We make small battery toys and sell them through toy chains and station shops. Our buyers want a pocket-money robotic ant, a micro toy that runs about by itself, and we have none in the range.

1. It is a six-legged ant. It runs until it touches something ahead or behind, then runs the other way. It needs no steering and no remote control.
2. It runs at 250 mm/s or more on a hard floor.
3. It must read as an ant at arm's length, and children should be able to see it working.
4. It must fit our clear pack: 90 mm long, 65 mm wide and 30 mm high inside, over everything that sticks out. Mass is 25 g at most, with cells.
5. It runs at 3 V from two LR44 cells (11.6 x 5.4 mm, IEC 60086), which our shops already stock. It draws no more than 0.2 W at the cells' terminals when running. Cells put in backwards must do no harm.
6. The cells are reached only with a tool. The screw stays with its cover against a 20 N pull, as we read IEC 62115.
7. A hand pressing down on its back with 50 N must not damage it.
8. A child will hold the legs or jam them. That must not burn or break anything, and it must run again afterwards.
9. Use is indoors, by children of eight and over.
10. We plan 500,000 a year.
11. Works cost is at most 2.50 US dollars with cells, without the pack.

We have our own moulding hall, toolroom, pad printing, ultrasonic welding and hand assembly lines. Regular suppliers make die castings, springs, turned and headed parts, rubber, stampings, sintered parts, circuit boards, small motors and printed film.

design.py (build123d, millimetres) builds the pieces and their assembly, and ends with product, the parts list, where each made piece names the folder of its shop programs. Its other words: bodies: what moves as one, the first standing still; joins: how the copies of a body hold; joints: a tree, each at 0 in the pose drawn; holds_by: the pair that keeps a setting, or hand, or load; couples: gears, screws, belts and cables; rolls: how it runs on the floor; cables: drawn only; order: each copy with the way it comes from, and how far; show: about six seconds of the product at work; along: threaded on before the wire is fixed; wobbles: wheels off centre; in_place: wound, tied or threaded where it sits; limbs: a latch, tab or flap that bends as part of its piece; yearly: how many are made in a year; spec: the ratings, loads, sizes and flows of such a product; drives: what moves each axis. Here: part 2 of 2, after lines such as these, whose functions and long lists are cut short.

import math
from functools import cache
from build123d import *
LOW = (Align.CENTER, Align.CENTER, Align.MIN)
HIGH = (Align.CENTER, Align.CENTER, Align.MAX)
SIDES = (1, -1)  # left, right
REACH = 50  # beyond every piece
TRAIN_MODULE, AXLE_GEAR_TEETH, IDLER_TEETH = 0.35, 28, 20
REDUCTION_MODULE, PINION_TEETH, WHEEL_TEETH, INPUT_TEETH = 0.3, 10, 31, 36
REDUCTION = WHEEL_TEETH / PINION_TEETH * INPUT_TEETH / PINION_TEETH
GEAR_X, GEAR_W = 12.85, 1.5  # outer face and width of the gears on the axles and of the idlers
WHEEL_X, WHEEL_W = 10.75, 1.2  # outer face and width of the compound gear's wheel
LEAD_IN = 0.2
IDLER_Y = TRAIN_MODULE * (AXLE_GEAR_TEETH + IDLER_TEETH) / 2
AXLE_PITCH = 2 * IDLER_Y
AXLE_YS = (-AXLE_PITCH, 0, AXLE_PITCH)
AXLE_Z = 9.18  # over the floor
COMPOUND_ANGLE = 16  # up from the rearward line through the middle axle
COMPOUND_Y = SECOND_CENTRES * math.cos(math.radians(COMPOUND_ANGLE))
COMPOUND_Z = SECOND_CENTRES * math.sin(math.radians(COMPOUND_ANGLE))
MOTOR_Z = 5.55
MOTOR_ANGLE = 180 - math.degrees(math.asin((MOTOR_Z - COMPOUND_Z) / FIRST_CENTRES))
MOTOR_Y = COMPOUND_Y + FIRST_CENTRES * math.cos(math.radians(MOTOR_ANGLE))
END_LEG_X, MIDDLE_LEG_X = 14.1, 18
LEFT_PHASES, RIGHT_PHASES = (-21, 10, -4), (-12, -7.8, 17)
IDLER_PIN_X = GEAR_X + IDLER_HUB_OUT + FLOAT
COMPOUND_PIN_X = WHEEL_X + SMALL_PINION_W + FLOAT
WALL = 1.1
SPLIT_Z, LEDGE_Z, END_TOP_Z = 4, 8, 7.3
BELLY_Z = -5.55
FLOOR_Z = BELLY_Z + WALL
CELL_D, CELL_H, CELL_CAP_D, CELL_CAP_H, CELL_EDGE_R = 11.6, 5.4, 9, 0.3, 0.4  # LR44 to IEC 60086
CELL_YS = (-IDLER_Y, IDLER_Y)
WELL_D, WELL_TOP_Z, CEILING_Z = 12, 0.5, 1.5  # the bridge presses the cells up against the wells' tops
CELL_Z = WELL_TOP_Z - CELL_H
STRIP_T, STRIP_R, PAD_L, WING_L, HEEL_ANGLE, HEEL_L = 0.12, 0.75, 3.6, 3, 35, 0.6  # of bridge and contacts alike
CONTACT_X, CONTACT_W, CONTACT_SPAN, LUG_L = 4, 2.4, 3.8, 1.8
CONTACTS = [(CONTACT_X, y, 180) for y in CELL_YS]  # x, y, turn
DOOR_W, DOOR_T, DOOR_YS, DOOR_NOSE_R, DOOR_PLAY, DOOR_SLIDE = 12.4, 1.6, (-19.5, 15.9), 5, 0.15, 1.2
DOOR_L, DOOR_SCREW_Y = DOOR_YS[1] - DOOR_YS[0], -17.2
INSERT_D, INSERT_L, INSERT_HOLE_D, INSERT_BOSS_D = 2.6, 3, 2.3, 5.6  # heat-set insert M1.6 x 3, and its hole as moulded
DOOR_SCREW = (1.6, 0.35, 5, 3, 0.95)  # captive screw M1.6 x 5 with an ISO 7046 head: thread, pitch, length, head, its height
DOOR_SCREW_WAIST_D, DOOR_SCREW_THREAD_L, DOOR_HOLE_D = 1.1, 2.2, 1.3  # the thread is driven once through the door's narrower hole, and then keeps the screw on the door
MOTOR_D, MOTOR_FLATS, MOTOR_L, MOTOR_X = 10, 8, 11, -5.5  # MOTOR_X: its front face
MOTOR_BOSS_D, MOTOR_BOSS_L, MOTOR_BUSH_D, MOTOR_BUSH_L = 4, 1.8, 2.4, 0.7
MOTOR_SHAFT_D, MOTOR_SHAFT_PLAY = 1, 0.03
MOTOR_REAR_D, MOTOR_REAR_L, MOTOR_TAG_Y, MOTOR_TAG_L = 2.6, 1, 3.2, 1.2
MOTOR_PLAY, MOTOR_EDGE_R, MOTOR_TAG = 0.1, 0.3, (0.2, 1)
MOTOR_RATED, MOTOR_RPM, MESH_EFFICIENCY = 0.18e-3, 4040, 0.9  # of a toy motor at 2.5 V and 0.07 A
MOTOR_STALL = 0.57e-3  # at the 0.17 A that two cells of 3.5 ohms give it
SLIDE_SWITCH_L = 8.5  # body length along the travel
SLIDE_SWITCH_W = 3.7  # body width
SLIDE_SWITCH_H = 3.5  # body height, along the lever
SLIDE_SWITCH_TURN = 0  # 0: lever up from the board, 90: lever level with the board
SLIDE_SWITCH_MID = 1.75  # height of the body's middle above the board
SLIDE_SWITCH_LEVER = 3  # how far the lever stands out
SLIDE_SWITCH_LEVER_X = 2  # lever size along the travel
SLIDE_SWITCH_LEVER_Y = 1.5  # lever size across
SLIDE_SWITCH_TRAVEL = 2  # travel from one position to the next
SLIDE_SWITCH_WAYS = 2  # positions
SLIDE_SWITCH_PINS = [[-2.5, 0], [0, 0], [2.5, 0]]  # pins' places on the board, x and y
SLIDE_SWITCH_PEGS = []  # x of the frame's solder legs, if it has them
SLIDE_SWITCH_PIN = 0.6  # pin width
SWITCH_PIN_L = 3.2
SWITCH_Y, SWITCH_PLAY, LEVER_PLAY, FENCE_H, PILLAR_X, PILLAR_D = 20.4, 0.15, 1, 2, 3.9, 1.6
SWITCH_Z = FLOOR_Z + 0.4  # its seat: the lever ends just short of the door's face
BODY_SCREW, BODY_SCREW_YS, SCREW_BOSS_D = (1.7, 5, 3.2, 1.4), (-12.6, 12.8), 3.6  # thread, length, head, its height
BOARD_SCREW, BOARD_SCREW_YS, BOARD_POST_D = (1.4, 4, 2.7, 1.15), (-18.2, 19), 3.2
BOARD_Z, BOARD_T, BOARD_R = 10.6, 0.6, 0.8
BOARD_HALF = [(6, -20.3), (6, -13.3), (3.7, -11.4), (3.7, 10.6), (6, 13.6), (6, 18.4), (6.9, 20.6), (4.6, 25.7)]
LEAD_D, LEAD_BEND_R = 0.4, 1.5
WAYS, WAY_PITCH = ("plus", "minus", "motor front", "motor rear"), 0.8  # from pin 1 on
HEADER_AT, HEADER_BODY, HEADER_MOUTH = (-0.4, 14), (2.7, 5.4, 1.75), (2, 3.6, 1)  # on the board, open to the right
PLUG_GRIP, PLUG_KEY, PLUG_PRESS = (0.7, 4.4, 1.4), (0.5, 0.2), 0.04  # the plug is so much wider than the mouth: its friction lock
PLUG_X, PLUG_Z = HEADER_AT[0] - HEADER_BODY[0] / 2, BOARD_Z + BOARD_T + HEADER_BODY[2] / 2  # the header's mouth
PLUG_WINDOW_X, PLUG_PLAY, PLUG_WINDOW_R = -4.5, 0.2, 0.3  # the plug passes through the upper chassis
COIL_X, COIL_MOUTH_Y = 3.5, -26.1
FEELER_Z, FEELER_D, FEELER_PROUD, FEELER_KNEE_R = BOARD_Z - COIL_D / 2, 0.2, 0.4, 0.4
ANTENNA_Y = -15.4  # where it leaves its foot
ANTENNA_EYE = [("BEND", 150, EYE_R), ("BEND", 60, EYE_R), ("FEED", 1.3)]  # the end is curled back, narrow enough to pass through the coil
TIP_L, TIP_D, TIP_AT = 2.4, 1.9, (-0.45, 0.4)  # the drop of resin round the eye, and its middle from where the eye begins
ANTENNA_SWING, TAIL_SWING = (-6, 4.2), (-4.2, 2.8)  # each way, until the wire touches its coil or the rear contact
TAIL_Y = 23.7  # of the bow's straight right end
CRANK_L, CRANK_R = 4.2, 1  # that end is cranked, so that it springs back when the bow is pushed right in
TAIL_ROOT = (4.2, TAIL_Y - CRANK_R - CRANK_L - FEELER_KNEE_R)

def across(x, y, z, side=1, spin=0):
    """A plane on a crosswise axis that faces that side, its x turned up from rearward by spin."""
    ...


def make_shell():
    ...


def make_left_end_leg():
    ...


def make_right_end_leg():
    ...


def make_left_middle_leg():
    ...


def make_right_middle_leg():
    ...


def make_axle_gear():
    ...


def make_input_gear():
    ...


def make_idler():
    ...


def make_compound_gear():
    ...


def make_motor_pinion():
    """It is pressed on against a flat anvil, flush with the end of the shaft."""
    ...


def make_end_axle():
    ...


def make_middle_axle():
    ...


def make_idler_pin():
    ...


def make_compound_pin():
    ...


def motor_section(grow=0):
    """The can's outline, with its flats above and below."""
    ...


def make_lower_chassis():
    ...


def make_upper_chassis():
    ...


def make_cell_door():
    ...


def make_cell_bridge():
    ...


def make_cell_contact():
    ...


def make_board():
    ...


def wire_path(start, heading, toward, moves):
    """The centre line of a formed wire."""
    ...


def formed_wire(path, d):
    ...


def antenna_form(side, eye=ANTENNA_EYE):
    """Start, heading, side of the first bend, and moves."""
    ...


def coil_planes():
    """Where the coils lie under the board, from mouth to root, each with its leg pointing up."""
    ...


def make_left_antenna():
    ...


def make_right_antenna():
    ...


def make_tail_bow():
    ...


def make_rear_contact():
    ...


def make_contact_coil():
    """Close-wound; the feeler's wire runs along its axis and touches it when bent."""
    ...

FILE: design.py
# ---------------------------------------------------------------- bought parts

def make_antenna_tip():
    """A drop of clear resin, cured round the wire's eye; it buries the cut end. The eye begins at the origin, heading along x."""
    with BuildPart() as drop:
        with BuildSketch():
            with Locations(TIP_AT):
                Ellipse(TIP_L / 2, TIP_D / 2)
                Rectangle(TIP_L, TIP_D, align=(Align.CENTER, Align.MIN), mode=Mode.INTERSECT)
        revolve(axis=Axis(TIP_AT, (1, 0, 0)))
        add(formed_wire(wire_path((-TIP_L, 0, 0), (1, 0, 0), (0, 1, 0), [("FEED", TIP_L), *ANTENNA_EYE]), FEELER_D), mode=Mode.SUBTRACT)
    return drop.part


def plug_nose(press=0):
    """What the plug and the header's mouth share, from the mouth along x; a rib off the middle keys it."""
    length, width, height = HEADER_MOUTH
    with BuildPart() as nose_piece:
        Box(length, width + press, height, align=(Align.MIN, Align.CENTER, Align.CENTER))
        with Locations((0, WAY_PITCH, height / 2)):
            Box(length, *PLUG_KEY, align=(Align.MIN, Align.CENTER, Align.MIN))
    return nose_piece.part


def make_header():
    with BuildPart() as header:
        Box(*HEADER_BODY, align=(Align.MIN, Align.CENTER, Align.CENTER))
        add(plug_nose(), mode=Mode.SUBTRACT)
    return header.part


def make_plug():
    with BuildPart() as plug:
        Box(*PLUG_GRIP, align=(Align.MAX, Align.CENTER, Align.CENTER))
        add(plug_nose(PLUG_PRESS))
    return plug.part


def make_motor():
    """Front face on z = 0, shaft toward +z."""
    with BuildPart() as motor:
        extrude(motor_section(), amount=MOTOR_L, dir=(0, 0, -1))
        fillet(motor.edges().group_by(Axis.Z)[-1], MOTOR_EDGE_R)
        Cylinder(MOTOR_BOSS_D / 2, MOTOR_BOSS_L, align=LOW)
        fillet(motor.edges().group_by(Axis.Z)[-1], MOTOR_EDGE_R)
        Cylinder(MOTOR_BUSH_D / 2, MOTOR_BOSS_L + MOTOR_BUSH_L, align=LOW)
        with Locations((0, 0, -MOTOR_L)):  # rear bearing and the two brush tags
            Cylinder(MOTOR_REAR_D / 2, MOTOR_REAR_L, align=HIGH)
            with GridLocations(2 * MOTOR_TAG_Y, 0, 2, 1):
                Box(*MOTOR_TAG, MOTOR_TAG_L, align=HIGH)
        with Locations((0, 0, -MOTOR_L)):
            Cylinder((MOTOR_SHAFT_D + MOTOR_SHAFT_PLAY) / 2, MOTOR_L + MOTOR_BOSS_L + MOTOR_BUSH_L, align=LOW, mode=Mode.SUBTRACT)
    return motor.part


def make_motor_shaft():
    with BuildPart() as shaft:
        with Locations((0, 0, -MOTOR_L)):
            Cylinder(MOTOR_SHAFT_D / 2, MOTOR_L + WHEEL_X + MOTOR_X, align=LOW)
    return shaft.part


def make_cell():
    """The negative cap is up."""
    with BuildPart() as cell:
        Cylinder(CELL_D / 2, CELL_H - CELL_CAP_H, align=LOW)
        fillet(cell.edges().filter_by(GeomType.CIRCLE), CELL_EDGE_R)
        Cylinder(CELL_CAP_D / 2, CELL_H, align=LOW)
    return cell.part


def make_slide_switch_body():
    run = SLIDE_SWITCH_TRAVEL * (SLIDE_SWITCH_WAYS - 1)
    with BuildPart() as body:
        with Locations(Location((0, 0, SLIDE_SWITCH_MID), (SLIDE_SWITCH_TURN, 0, 0))):
            Box(SLIDE_SWITCH_L - 0.4, SLIDE_SWITCH_W - 0.4, SLIDE_SWITCH_H)  # base
            with Locations((0, 0, 0.4)):
                Box(SLIDE_SWITCH_L, SLIDE_SWITCH_W, SLIDE_SWITCH_H - 0.8)  # steel frame folded round it
            with Locations((0, 0, SLIDE_SWITCH_H / 2)):
                Box(SLIDE_SWITCH_LEVER_X + run + 0.2, SLIDE_SWITCH_LEVER_Y + 0.2, 2, mode=Mode.SUBTRACT)
        with Locations(*[(x, y, -1.2) for x, y in SLIDE_SWITCH_PINS]):
            Box(SLIDE_SWITCH_PIN, 0.4, 4)
        for x in SLIDE_SWITCH_PEGS:
            with Locations((x, 0, -1)):
                Box(0.3, 1.1, 4)
    return body.part


def make_slide_switch_lever():
    with BuildPart() as lever:  # drawn at the -x end of its travel
        with Locations(Location((-SLIDE_SWITCH_TRAVEL * (SLIDE_SWITCH_WAYS - 1) / 2, 0, SLIDE_SWITCH_MID), (SLIDE_SWITCH_TURN, 0, 0))):
            with Locations((0, 0, SLIDE_SWITCH_H / 2 - 0.95)):
                Box(SLIDE_SWITCH_LEVER_X, SLIDE_SWITCH_LEVER_Y, SLIDE_SWITCH_LEVER + 0.95, align=(Align.CENTER, Align.CENTER, Align.MIN))
    return lever.part


def cross_recess(d):
    with BuildPart() as recess:
        Cone(0.15 * d, 0.55 * d, 0.55 * d, align=HIGH)
        with BuildSketch():
            Rectangle(2 * d, 0.25 * d)
            Rectangle(0.25 * d, 2 * d)
        extrude(amount=-d, mode=Mode.INTERSECT)
    return recess.part


def tapping_screw(d, length, head_d, head_h):
    with BuildPart() as screw:
        Cylinder(head_d / 2, head_h, align=LOW)
        fillet(screw.edges().group_by(Axis.Z)[-1], 0.4 * head_h)
        Cylinder(d / 2, length, align=HIGH)
        chamfer(screw.edges().group_by(Axis.Z)[0], 0.3 * d)
        with Locations((0, 0, head_h)):
            add(cross_recess(d), mode=Mode.SUBTRACT)
    return screw.part


def make_body_screw():
    return tapping_screw(*BODY_SCREW)


def make_board_screw():
    return tapping_screw(*BOARD_SCREW)


def make_door_screw():
    """Waisted between head and thread. The top of its head is on z = 0."""
    d, _, length, head_d, head_h = DOOR_SCREW
    with BuildPart() as screw:
        with BuildSketch(Plane.XZ):
            rim, waist_r, thread_top = head_h - (head_d - d) / 2, DOOR_SCREW_WAIST_D / 2, DOOR_SCREW_THREAD_L - length
            tip = [(waist_r, -length), (d / 2, LEAD_IN - length), (d / 2, thread_top), (waist_r, thread_top)]
            Polygon((0, 0), (0, -length), *tip, (waist_r, waist_r - head_d / 2 - rim), (head_d / 2, -rim), (head_d / 2, 0), align=None)
        revolve(axis=Axis.Z)
        add(cross_recess(d), mode=Mode.SUBTRACT)
    return screw.part


def make_door_insert():
    with BuildPart() as insert:
        Cylinder(INSERT_D / 2, INSERT_L, align=HIGH)
        Cylinder(DOOR_SCREW[0] / 2, INSERT_L, align=HIGH, mode=Mode.SUBTRACT)
    return insert.part


# ---------------------------------------------------------------- assembly

def meshed(spin, count, toward, other_count):
    """The spin of a gear that meshes with one of that spin and tooth count, and lies at the angle toward from it."""
    return toward + 180 - (180 - (toward - spin) * count) / other_count


def body_at(x, y, z):
    return Pos(x, y, z + AXLE_Z)


def shaft_at(x, y, z=0, side=1, spin=0):
    return across(x, y, z + AXLE_Z, side, spin).location


def tip_at(side):
    path = wire_path(*antenna_form(side, eye=[]))
    return body_at(0, 0, 0) * Plane(path @ 1, x_dir=path % 1, z_dir=(0, 0, side)).location


if __name__ == "__main__":
    origin = body_at(0, 0, 0)
    switch_at = body_at(0, SWITCH_Y, SWITCH_Z + SLIDE_SWITCH_H) * Rot(180, 0, 0)
    idler_spin = meshed(0, AXLE_GEAR_TEETH, 0, IDLER_TEETH)
    compound_spin = meshed(0, INPUT_TEETH, COMPOUND_ANGLE, PINION_TEETH)
    motor_spin = meshed(compound_spin, WHEEL_TEETH, MOTOR_ANGLE, PINION_TEETH)
    axle_gear, idler, idler_pin, end_axle = make_axle_gear(), make_idler(), make_idler_pin(), make_end_axle()
    cell, contact, coil, tip = make_cell(), make_cell_contact(), make_contact_coil(), make_antenna_tip()
    body_screw, board_screw = make_body_screw(), make_board_screw()
    assembly = Compound(children=[
        origin * make_lower_chassis(),  # Lower chassis-1
        origin * make_upper_chassis(),  # Upper chassis-1
        origin * make_shell(),  # Shell-1
        *[shaft_at(END_LEG_X, AXLE_YS[k], spin=90 + LEFT_PHASES[k]) * make_left_end_leg() for k in (0, 2)],  # Left end leg
        *[shaft_at(-END_LEG_X, AXLE_YS[k], side=-1, spin=90 + RIGHT_PHASES[k]) * make_right_end_leg() for k in (0, 2)],  # Right end leg
        shaft_at(MIDDLE_LEG_X, 0, spin=90 + LEFT_PHASES[1]) * make_left_middle_leg(),  # Left middle leg-1
        shaft_at(-MIDDLE_LEG_X, 0, side=-1, spin=90 + RIGHT_PHASES[1]) * make_right_middle_leg(),  # Right middle leg-1
        *[shaft_at(0, y) * end_axle for y in AXLE_YS[::2]],  # End axle
        shaft_at(0, 0) * make_middle_axle(),  # Middle axle-1
        *[shaft_at(GEAR_X, y) * axle_gear for y in AXLE_YS],  # Axle gear
        *[shaft_at(GEAR_X, y, spin=idler_spin) * idler for y in (-IDLER_Y, IDLER_Y)],  # Idler
        *[shaft_at(IDLER_PIN_X, y) * idler_pin for y in (-IDLER_Y, IDLER_Y)],  # Idler pin
        shaft_at(-GEAR_X, 0, side=-1) * make_input_gear(),  # Input gear-1
        shaft_at(-WHEEL_X, COMPOUND_Y, COMPOUND_Z, -1, compound_spin) * make_compound_gear(),  # Compound gear-1
        shaft_at(-COMPOUND_PIN_X, COMPOUND_Y, COMPOUND_Z, -1) * make_compound_pin(),  # Compound pin-1
        shaft_at(-WHEEL_X, MOTOR_Y, MOTOR_Z, -1, motor_spin) * make_motor_pinion(),  # Motor pinion-1
        shaft_at(MOTOR_X, MOTOR_Y, MOTOR_Z, -1) * make_motor(),  # Motor-1
        shaft_at(MOTOR_X, MOTOR_Y, MOTOR_Z, -1) * make_motor_shaft(),  # Motor shaft-1
        body_at(0, 0, BOARD_Z) * make_board(),  # Board-1
        origin * make_left_antenna(),  # Left antenna-1
        origin * make_right_antenna(),  # Right antenna-1
        *[tip_at(side) * tip for side in SIDES],  # Antenna tip
        origin * make_tail_bow(),  # Tail bow-1
        *[origin * plane.location * coil for plane in coil_planes().values()],  # Contact coil
        origin * make_rear_contact(),  # Rear contact-1
        body_at(PLUG_X, HEADER_AT[1], PLUG_Z) * make_header(),  # Header-1
        body_at(PLUG_X, HEADER_AT[1], PLUG_Z) * make_plug(),  # Plug-1
        body_at(0, CELL_YS[0], CELL_Z) * cell,  # Cell-1
        body_at(0, CELL_YS[1], WELL_TOP_Z) * Rot(180, 0, 0) * cell,  # Cell-2
        *[body_at(x, y, CEILING_Z) * Rot(0, 0, turn) * contact for x, y, turn in CONTACTS],  # Cell contact
        body_at(0, 0, BELLY_Z) * make_cell_bridge(),  # Cell bridge-1
        origin * make_cell_door(),  # Cell door-1
        body_at(0, DOOR_SCREW_Y, BELLY_Z - DOOR_T) * Rot(180, 0, 0) * make_door_screw(),  # Door screw-1
        body_at(0, DOOR_SCREW_Y, FLOOR_Z + INSERT_L) * make_door_insert(),  # Door insert-1
        switch_at * make_slide_switch_body(),  # Switch-1
        switch_at * make_slide_switch_lever(),  # Switch lever-1
        *[body_at(0, y, LEDGE_Z) * body_screw for y in BODY_SCREW_YS],  # Body screw
        *[body_at(0, y, BOARD_Z + BOARD_T) * board_screw for y in BOARD_SCREW_YS],  # Board screw
    ])


# ---------------------------------------------------------------- product

def up(x, y, z):
    return [x, y, z + AXLE_Z]


def made(folder, material, finish, **more):
    return {"folder": folder, "material": material, "finish": finish, **more}


def tapping(size):
    d, length, _, _ = size
    return {"bought": f"pan head thread-forming screw {d} x {length}, cross recess", "material": "steel", "finish": "nickel",
            "threads": [{"male": True, "d": d, "pitch": -0.35 * d, "from": [0, 0, 0], "to": [0, 0, -length]}]}


def shaft_joint(name, y, z=0, x=0):
    return {"name": name, "type": "hinge", "on": "frame", "moves": name, "at": up(x, y, z), "axis": [1, 0, 0]}


def mesh(follows, drive, follower, driver):
    """follower and driver: a gear's copy and its teeth."""
    return {"follows": follows, "drive": drive, "ratio": -driver[1] / follower[1], "between": [follower[0], driver[0]]}


def feeler(name, wire, free_ys, pivot, side, swing, *carried):
    """The free stretch of a wire, between two y, swings until it touches its contact."""
    return {"name": name, "of": wire, "box": [[-REACH, free_ys[0], 0], [REACH, free_ys[1], REACH]], "at": [*pivot, FEELER_Z], "axis": [0, 0, side], "range": list(swing), "with": list(carried)}


def put(copies, way=None, travel=20):
    return {"put": copies.split(", "), **({"from": way, "travel": travel} if way else {})}


def lead(colour, *points):
    return {"d": LEAD_D, "finish": f"{colour} plastic", "through": [["frame", up(*at), list(way)] for at, way in points]}


def to_plug(way):
    """The last stretch of a lead: up through the window, round the board's edge in a loop that lets the plug be drawn, and into the plug."""
    y, loop_x = HEADER_AT[1] + WAY_PITCH * ((len(WAYS) - 1) / 2 - WAYS.index(way)), -BOARD_HALF[4][0] - 1.5 * LEAD_D
    return [((PLUG_WINDOW_X, y, END_TOP_Z - WALL / 2), UP), ((PLUG_WINDOW_X, y, END_TOP_Z), UP), ((loop_x, y, PLUG_Z - LEAD_BEND_R), UP), ((loop_x + LEAD_BEND_R, y, PLUG_Z), LEFT), ((PLUG_X - PLUG_GRIP[0], y, PLUG_Z), LEFT)]


def behind_motor(z):
    """A lead crosses to the right flank between the motor and the rear screw boss."""
    y = CELL_YS[1]
    return [((-PLUG_WINDOW_X - LEAD_BEND_R, y, z), RIGHT), ((PLUG_WINDOW_X + LEAD_BEND_R, y, z), RIGHT), ((PLUG_WINDOW_X, y + LEAD_BEND_R, z), REARWARD)]


UP, DOWN, LEFT, RIGHT, FORWARD, REARWARD = (0, 0, 1), (0, 0, -1), (1, 0, 0), (-1, 0, 0), (0, -1, 0), (0, 1, 0)
BLUE, SMOKE, WHITE = "#14109a translucent plastic", "#303236 smoked plastic", "#e8e6dc plastic"
MOTOR_NAME = "brushed DC motor M10, flat-sided 8 x 10, 3 V, 0.23 A stalled, shaft 1 with knurled end"
SWITCH_NAME = "slide switch SPDT, 8.5 x 3.7, 2 mm travel, lever 3"
LUG_X, LUG_Z = CONTACT_X + PAD_L / 2 + STRIP_R - LEAD_D / 2, CEILING_Z + STRIP_R + LUG_L - LEAD_D / 2
TAG_X, SWITCH_PIN_Z = MOTOR_X + MOTOR_L + MOTOR_TAG_L - LEAD_D / 2, SWITCH_Z + SLIDE_SWITCH_H + SWITCH_PIN_L - LEAD_D / 2
SWITCH_PIN_Y = SWITCH_Y - LEAD_D / 2
CHANNEL_X, LEAD_ZS = 7.2, (3.4, 4.1, 4.8)  # between the motor's rear saddle and the left flank; heights of the three leads that cross behind the motor
GEARING = REDUCTION * MESH_EFFICIENCY ** 2

product = {
    "name": "HEXBUG Ant",
    "yearly": 500000,
    "pieces": {
        "Lower chassis": made("lower_chassis", "ABS", SMOKE, set=True),
        "Upper chassis": made("upper_chassis", "ABS", SMOKE),
        "Cell door": made("cell_door", "ABS", SMOKE, set=True),
        "Shell": made("shell", "PC", BLUE),
        "Left end leg": made("left_end_leg", "PC", BLUE),
        "Right end leg": made("right_end_leg", "PC", BLUE),
        "Left middle leg": made("left_middle_leg", "PC", BLUE),
        "Right middle leg": made("right_middle_leg", "PC", BLUE),
        "Axle gear": made("axle_gear", "acetal (POM)", WHITE),
        "Idler": made("idler", "acetal (POM)", WHITE),
        "Input gear": made("input_gear", "acetal (POM)", WHITE),
        "Compound gear": made("compound_gear", "acetal (POM)", WHITE),
        "Motor pinion": made("motor_pinion", "acetal (POM)", WHITE),
        "End axle": made("end_axle", "bolt steel 23MnB4", "nickel"),
        "Middle axle": made("middle_axle", "bolt steel 23MnB4", "nickel"),
        "Idler pin": made("idler_pin", "bolt steel 23MnB4", "nickel"),
        "Compound pin": made("compound_pin", "bolt steel 23MnB4", "nickel"),
        "Board": made("board", "FR4", "blue"),
        "Left antenna": made("left_antenna", "stainless spring steel 301", "nickel", flexible=True),
        "Right antenna": made("right_antenna", "stainless spring steel 301", "nickel", flexible=True),
        "Tail bow": made("tail_bow", "stainless spring steel 301", "nickel", flexible=True),
        "Contact coil": made("contact_coil", "phosphor bronze", "nickel"),
        "Rear contact": made("rear_contact", "phosphor bronze", "nickel"),
        "Cell contact": made("cell_contact", "stainless spring steel 301", "nickel", flexible=True),
        "Cell bridge": made("cell_bridge", "stainless spring steel 301", "nickel", flexible=True),
        "Antenna tip": {"bought": "clear epoxy resin, one drop, dipped and cured on the wire", "material": "epoxy resin", "finish": "#c8b850 translucent plastic", "grams": 0.005},
        "Header": {"bought": "4-pin board connector JST SM04B-SURS-TF, pin header, pitch 0.8, side entry, 0.5 A", "material": "nylon", "finish": "black plastic", "grams": 0.03},
        "Plug": {"bought": "4-pin wire connector JST 04SUR-32S, keyed, pitch 0.8, for AWG 32, 0.5 A", "material": "nylon", "finish": "black plastic", "grams": 0.02},
        "Motor": {"bought": MOTOR_NAME, "material": "steel", "finish": "nickel", "grams": 2.9},
        "Motor shaft": {"bought": MOTOR_NAME, "material": "stainless steel", "finish": "steel", "grams": 0.1},
        "Cell": {"bought": "alkaline button cell LR44, 1.5 V, 0.12 Ah", "material": "steel", "finish": "nickel", "grams": 1.95},
        "Switch": {"bought": SWITCH_NAME, "material": "zinc steel", "finish": "zinc steel", "grams": 0.24},
        "Switch lever": {"bought": SWITCH_NAME, "material": "pom", "finish": "black plastic", "grams": 0.04},
        "Body screw": tapping(BODY_SCREW),
        "Board screw": tapping(BOARD_SCREW),
        "Door screw": {"bought": "captive countersunk screw M1.6 x 5 with waisted shank, cross recess, with locking patch", "material": "steel", "finish": "nickel",
                       "threads": [{"male": True, "d": DOOR_SCREW[0], "pitch": DOOR_SCREW[1], "from": [0, 0, DOOR_SCREW_THREAD_L - DOOR_SCREW[2]], "to": [0, 0, -DOOR_SCREW[2]]}]},
        "Door insert": {"bought": "INSERT M1.6x3"},
    },
    "bodies": {
        "frame": ["Lower chassis-1"],
        "front axle": ["End axle-1", "Axle gear-1", "Left end leg-1", "Right end leg-1"],
        "middle axle": ["Middle axle-1", "Axle gear-2", "Input gear-1", "Left middle leg-1", "Right middle leg-1"],
        "rear axle": ["End axle-2", "Axle gear-3", "Left end leg-2", "Right end leg-2"],
        "front idler": ["Idler-1"],
        "rear idler": ["Idler-2"],
        "compound gear": ["Compound gear-1"],
        "rotor": ["Motor shaft-1", "Motor pinion-1"],
        "switch": ["Switch lever-1"],
    },
    "joins": [
        *[[f"{piece}-{k}", f"End axle-{k}", "press"] for piece in ("Left end leg", "Right end leg") for k in (1, 2)],
        ["Axle gear-1", "End axle-1", "press"], ["Axle gear-3", "End axle-2", "press"],
        *[[copy, "Middle axle-1", "press"] for copy in ("Axle gear-2", "Input gear-1", "Left middle leg-1", "Right middle leg-1")],
        ["Motor pinion-1", "Motor shaft-1", "press"],
        *[[copy, "Lower chassis-1", "press"] for copy in ("Idler pin-1", "Idler pin-2", "Compound pin-1")],
        ["Door insert-1", "Lower chassis-1", "press"],  # it is set hot, and the plastic flows into its knurl
        *[[copy, "Board-1", "solder"] for copy in ("Left antenna-1", "Right antenna-1", "Tail bow-1", "Contact coil-1", "Contact coil-2", "Rear contact-1", "Header-1")],
        ["Plug-1", "Header-1", "press"],
        ["Antenna tip-1", "Left antenna-1", "glue"], ["Antenna tip-2", "Right antenna-1", "glue"],
        ["Cell door-1", "Cell bridge-1", "stake"],
        ["Lower chassis-1", "Cell contact-1", "stake"], ["Lower chassis-1", "Cell contact-2", "stake"],
        ["Shell-1", "Upper chassis-1", "press"],
    ],
    "joints": [
        shaft_joint("middle axle", 0),
        shaft_joint("front axle", -AXLE_PITCH),
        shaft_joint("rear axle", AXLE_PITCH),
        shaft_joint("front idler", -IDLER_Y, x=GEAR_X - GEAR_W / 2),
        shaft_joint("rear idler", IDLER_Y, x=GEAR_X - GEAR_W / 2),
        shaft_joint("compound gear", COMPOUND_Y, COMPOUND_Z, -WHEEL_X),
        shaft_joint("rotor", MOTOR_Y, MOTOR_Z),
        {"name": "switch", "type": "slide", "on": "frame", "moves": "switch", "at": up(0, SWITCH_Y, SWITCH_Z), "axis": [1, 0, 0], "range": [0, SLIDE_SWITCH_TRAVEL], "holds_by": ["Switch-1", "Switch lever-1"]},
    ],
    "couples": [
        mesh("compound gear", "middle axle", ("Compound gear-1", PINION_TEETH), ("Input gear-1", INPUT_TEETH)),
        mesh("rotor", "compound gear", ("Motor pinion-1", PINION_TEETH), ("Compound gear-1", WHEEL_TEETH)),
        mesh("front idler", "middle axle", ("Idler-1", IDLER_TEETH), ("Axle gear-2", AXLE_GEAR_TEETH)),
        mesh("rear idler", "middle axle", ("Idler-2", IDLER_TEETH), ("Axle gear-2", AXLE_GEAR_TEETH)),
        mesh("front axle", "front idler", ("Axle gear-1", AXLE_GEAR_TEETH), ("Idler-1", IDLER_TEETH)),
        mesh("rear axle", "rear idler", ("Axle gear-3", AXLE_GEAR_TEETH), ("Idler-2", IDLER_TEETH)),
    ],
    "limbs": [  # the wires bend all along their length and in any direction, and go on past the touch; the antennae take their soft coils with them
        feeler("left feeler", "Left antenna-1", (-REACH, ANTENNA_Y - FEELER_KNEE_R), (COIL_X, ANTENNA_Y), 1, ANTENNA_SWING, "Antenna tip-1"),
        feeler("right feeler", "Right antenna-1", (-REACH, ANTENNA_Y - FEELER_KNEE_R), (-COIL_X, ANTENNA_Y), -1, ANTENNA_SWING, "Antenna tip-2"),
        feeler("rear feeler", "Tail bow-1", (TAIL_ROOT[1] + FEELER_KNEE_R, REACH), (TAIL_ROOT[0], TAIL_Y - CRANK_R - CRANK_L / 2), 1, TAIL_SWING),
    ],
    "drives": [{"joint": "middle axle", "by": ["Motor-1", "Motor shaft-1"], "rated": round(MOTOR_RATED * GEARING, 4), "peak": round(MOTOR_STALL * GEARING, 4), "speed": round(6 * MOTOR_RPM / REDUCTION), "brake": False}],
    "rolls": {"along": [0, -1, 0], "driven_by": "middle axle", "wobbles": True, "wheels": [["middle axle", "Left middle leg-1"], ["middle axle", "Right middle leg-1"]]},  # it runs on all six legs; the end axles follow through their gears

    # Supply: one rail of 3 V from two LR44 cells in series, 0.07 A running and 0.17 A stalled. The switch breaks its plus lead and is the only stop.
    # Protection: Q5 and D1 block reversed cells; the cells' own resistance limits a stall to 0.3 W in the motor and a short to 0.45 A.
    # Motor: H-bridge Q1 to Q4 (MOSFETs, 4 A), by the blue lead (to its plus tag) and the white one. No brake, no encoder.
    # Harness: both supply leads and both motor leads end in one keyed plug (0.5 A a way) in header J1.
    # Feelers: the wires are at minus; the front coils clear latch U1 (run backward), the rear contact sets it (run forward); both together brake the motor.
    "cables": [
        lead("black", ((LUG_X, CELL_YS[0], LUG_Z), REARWARD), ((LUG_X, -7, LUG_Z), REARWARD), ((CHANNEL_X, -3, 2.7), REARWARD), ((CHANNEL_X, 3.8, 2.7), REARWARD), *behind_motor(LEAD_ZS[0]), *to_plug("minus")),
        lead("red", ((LUG_X, CELL_YS[1], LUG_Z), REARWARD), ((4.4, 15, 3.2), (-0.3, 1, -0.1)), ((SLIDE_SWITCH_PINS[2][0], SWITCH_PIN_Y, SWITCH_PIN_Z), REARWARD)),
        lead("red", ((0, SWITCH_PIN_Y, SWITCH_PIN_Z), FORWARD), ((-2.4, 16.6, 2.8), (-1, -0.6, 0.4)), *to_plug("plus")),
        lead("blue", ((TAG_X, MOTOR_Y - MOTOR_TAG_Y, MOTOR_Z), (0.5, 0, -1)), ((CHANNEL_X, 0.3, 3.6), REARWARD), ((CHANNEL_X, 4, 3.9), (0, 1, 0.2)), *behind_motor(LEAD_ZS[1]), *to_plug("motor front")),
        lead("white", ((TAG_X, MOTOR_Y + MOTOR_TAG_Y, MOTOR_Z), REARWARD), *behind_motor(LEAD_ZS[2]), *to_plug("motor rear")),
    ],
    "order": [
        put("Lower chassis-1"),
        put("Door insert-1", UP),
        # The harness is soldered to contacts, switch and motor before they go in; its plug is passed up through the window as the upper chassis comes down
        put("Cell contact-1, Cell contact-2", UP),
        put("Switch-1, Switch lever-1", UP),
        {"group": "motor", "steps": [put("Motor-1, Motor shaft-1"), put("Motor pinion-1", RIGHT, 8)]},
        put("@motor", UP),
        put("Upper chassis-1", UP),
        put("Body screw-1, Body screw-2", UP),
        put("Compound gear-1", RIGHT, 8),
        put("Compound pin-1", RIGHT, 12),
        put("Idler-1, Idler-2", LEFT, 12),
        put("Idler pin-1, Idler pin-2", LEFT, 15),
        # Each axle is pressed through its gear, which lies on the left leg's hub, to the floor of that leg's bore
        {"group": "front axle", "steps": [put("Left end leg-1"), put("Axle gear-1", RIGHT, 5), put("End axle-1", RIGHT, 8)]},
        {"group": "rear axle", "steps": [put("Left end leg-2"), put("Axle gear-3", RIGHT, 5), put("End axle-2", RIGHT, 8)]},
        {"group": "middle axle", "steps": [put("Left middle leg-1"), put("Axle gear-2", RIGHT, 5), put("Middle axle-1", RIGHT, 12)]},
        put("@front axle", LEFT, 35),
        put("@rear axle", LEFT, 35),
        put("@middle axle", LEFT, 45),
        # The right legs are pressed on until they stop on the axles' ends; the middle one drives the input gear home ahead of it
        put("Input gear-1", RIGHT, 12),
        put("Right end leg-1, Right end leg-2", RIGHT),
        put("Right middle leg-1", RIGHT),
        # Each coil is slid on from the front, over the eye, while the antenna's long curve springs straight; the eye is then dipped in resin
        *[{"group": f"{side.lower()} feeler", "steps": [put(f"{side} antenna-1"), put(f"Contact coil-{k}", FORWARD, 30), {"put": [f"Antenna tip-{k}"], "in_place": "poured"}]} for k, side in enumerate(("Left", "Right"), 1)],
        {"group": "board", "steps": [put("Board-1"), put("Header-1", UP, 5), put("@left feeler", DOWN, 8), put("@right feeler", DOWN, 8), put("Tail bow-1", DOWN, 8), put("Rear contact-1", DOWN, 8)]},
        put("@board", UP),
        put("Board screw-1, Board screw-2", UP),
        put("Plug-1", RIGHT, 3),
        put("Shell-1", UP),
        put("Cell-1, Cell-2", DOWN),
        {"group": "door", "steps": [put("Cell door-1"), put("Cell bridge-1", UP, 5)]},
        {"put": ["@door"], "path": [[0, -DOOR_SLIDE, 0], [0, 0, -12]]},
        put("Door screw-1", DOWN, 12),  # it forms its way through the door's collar; from then on the door swings open on its tabs with the screw in it
    ],
    "show": [
        {"move": {"switch": SLIDE_SWITCH_TRAVEL}, "seconds": 0.4},
        {"move": {"middle axle": 720}, "seconds": 2, "steady": True},
        {"move": {"left feeler": ANTENNA_SWING[1], "right feeler": ANTENNA_SWING[1]}, "seconds": 0.2},
        {"move": {"left feeler": 0, "right feeler": 0}, "seconds": 0.2},
        {"move": {"middle axle": -120}, "seconds": 2.3, "steady": True},
        {"move": {"rear feeler": TAIL_SWING[1]}, "seconds": 0.2},
        {"move": {"rear feeler": 0}, "seconds": 0.2},
        {"move": {"middle axle": 0}, "seconds": 0.4, "steady": True},
        {"move": {"switch": 0}, "seconds": 0.4},
    ],
    "spec": {"grams": 23, "volts": 3, "watts": 0.2, "size": [None, None, 25], "loads": [{"on": "Shell-1", "newtons": 50, "way": [0, 0, -1]}]},
}
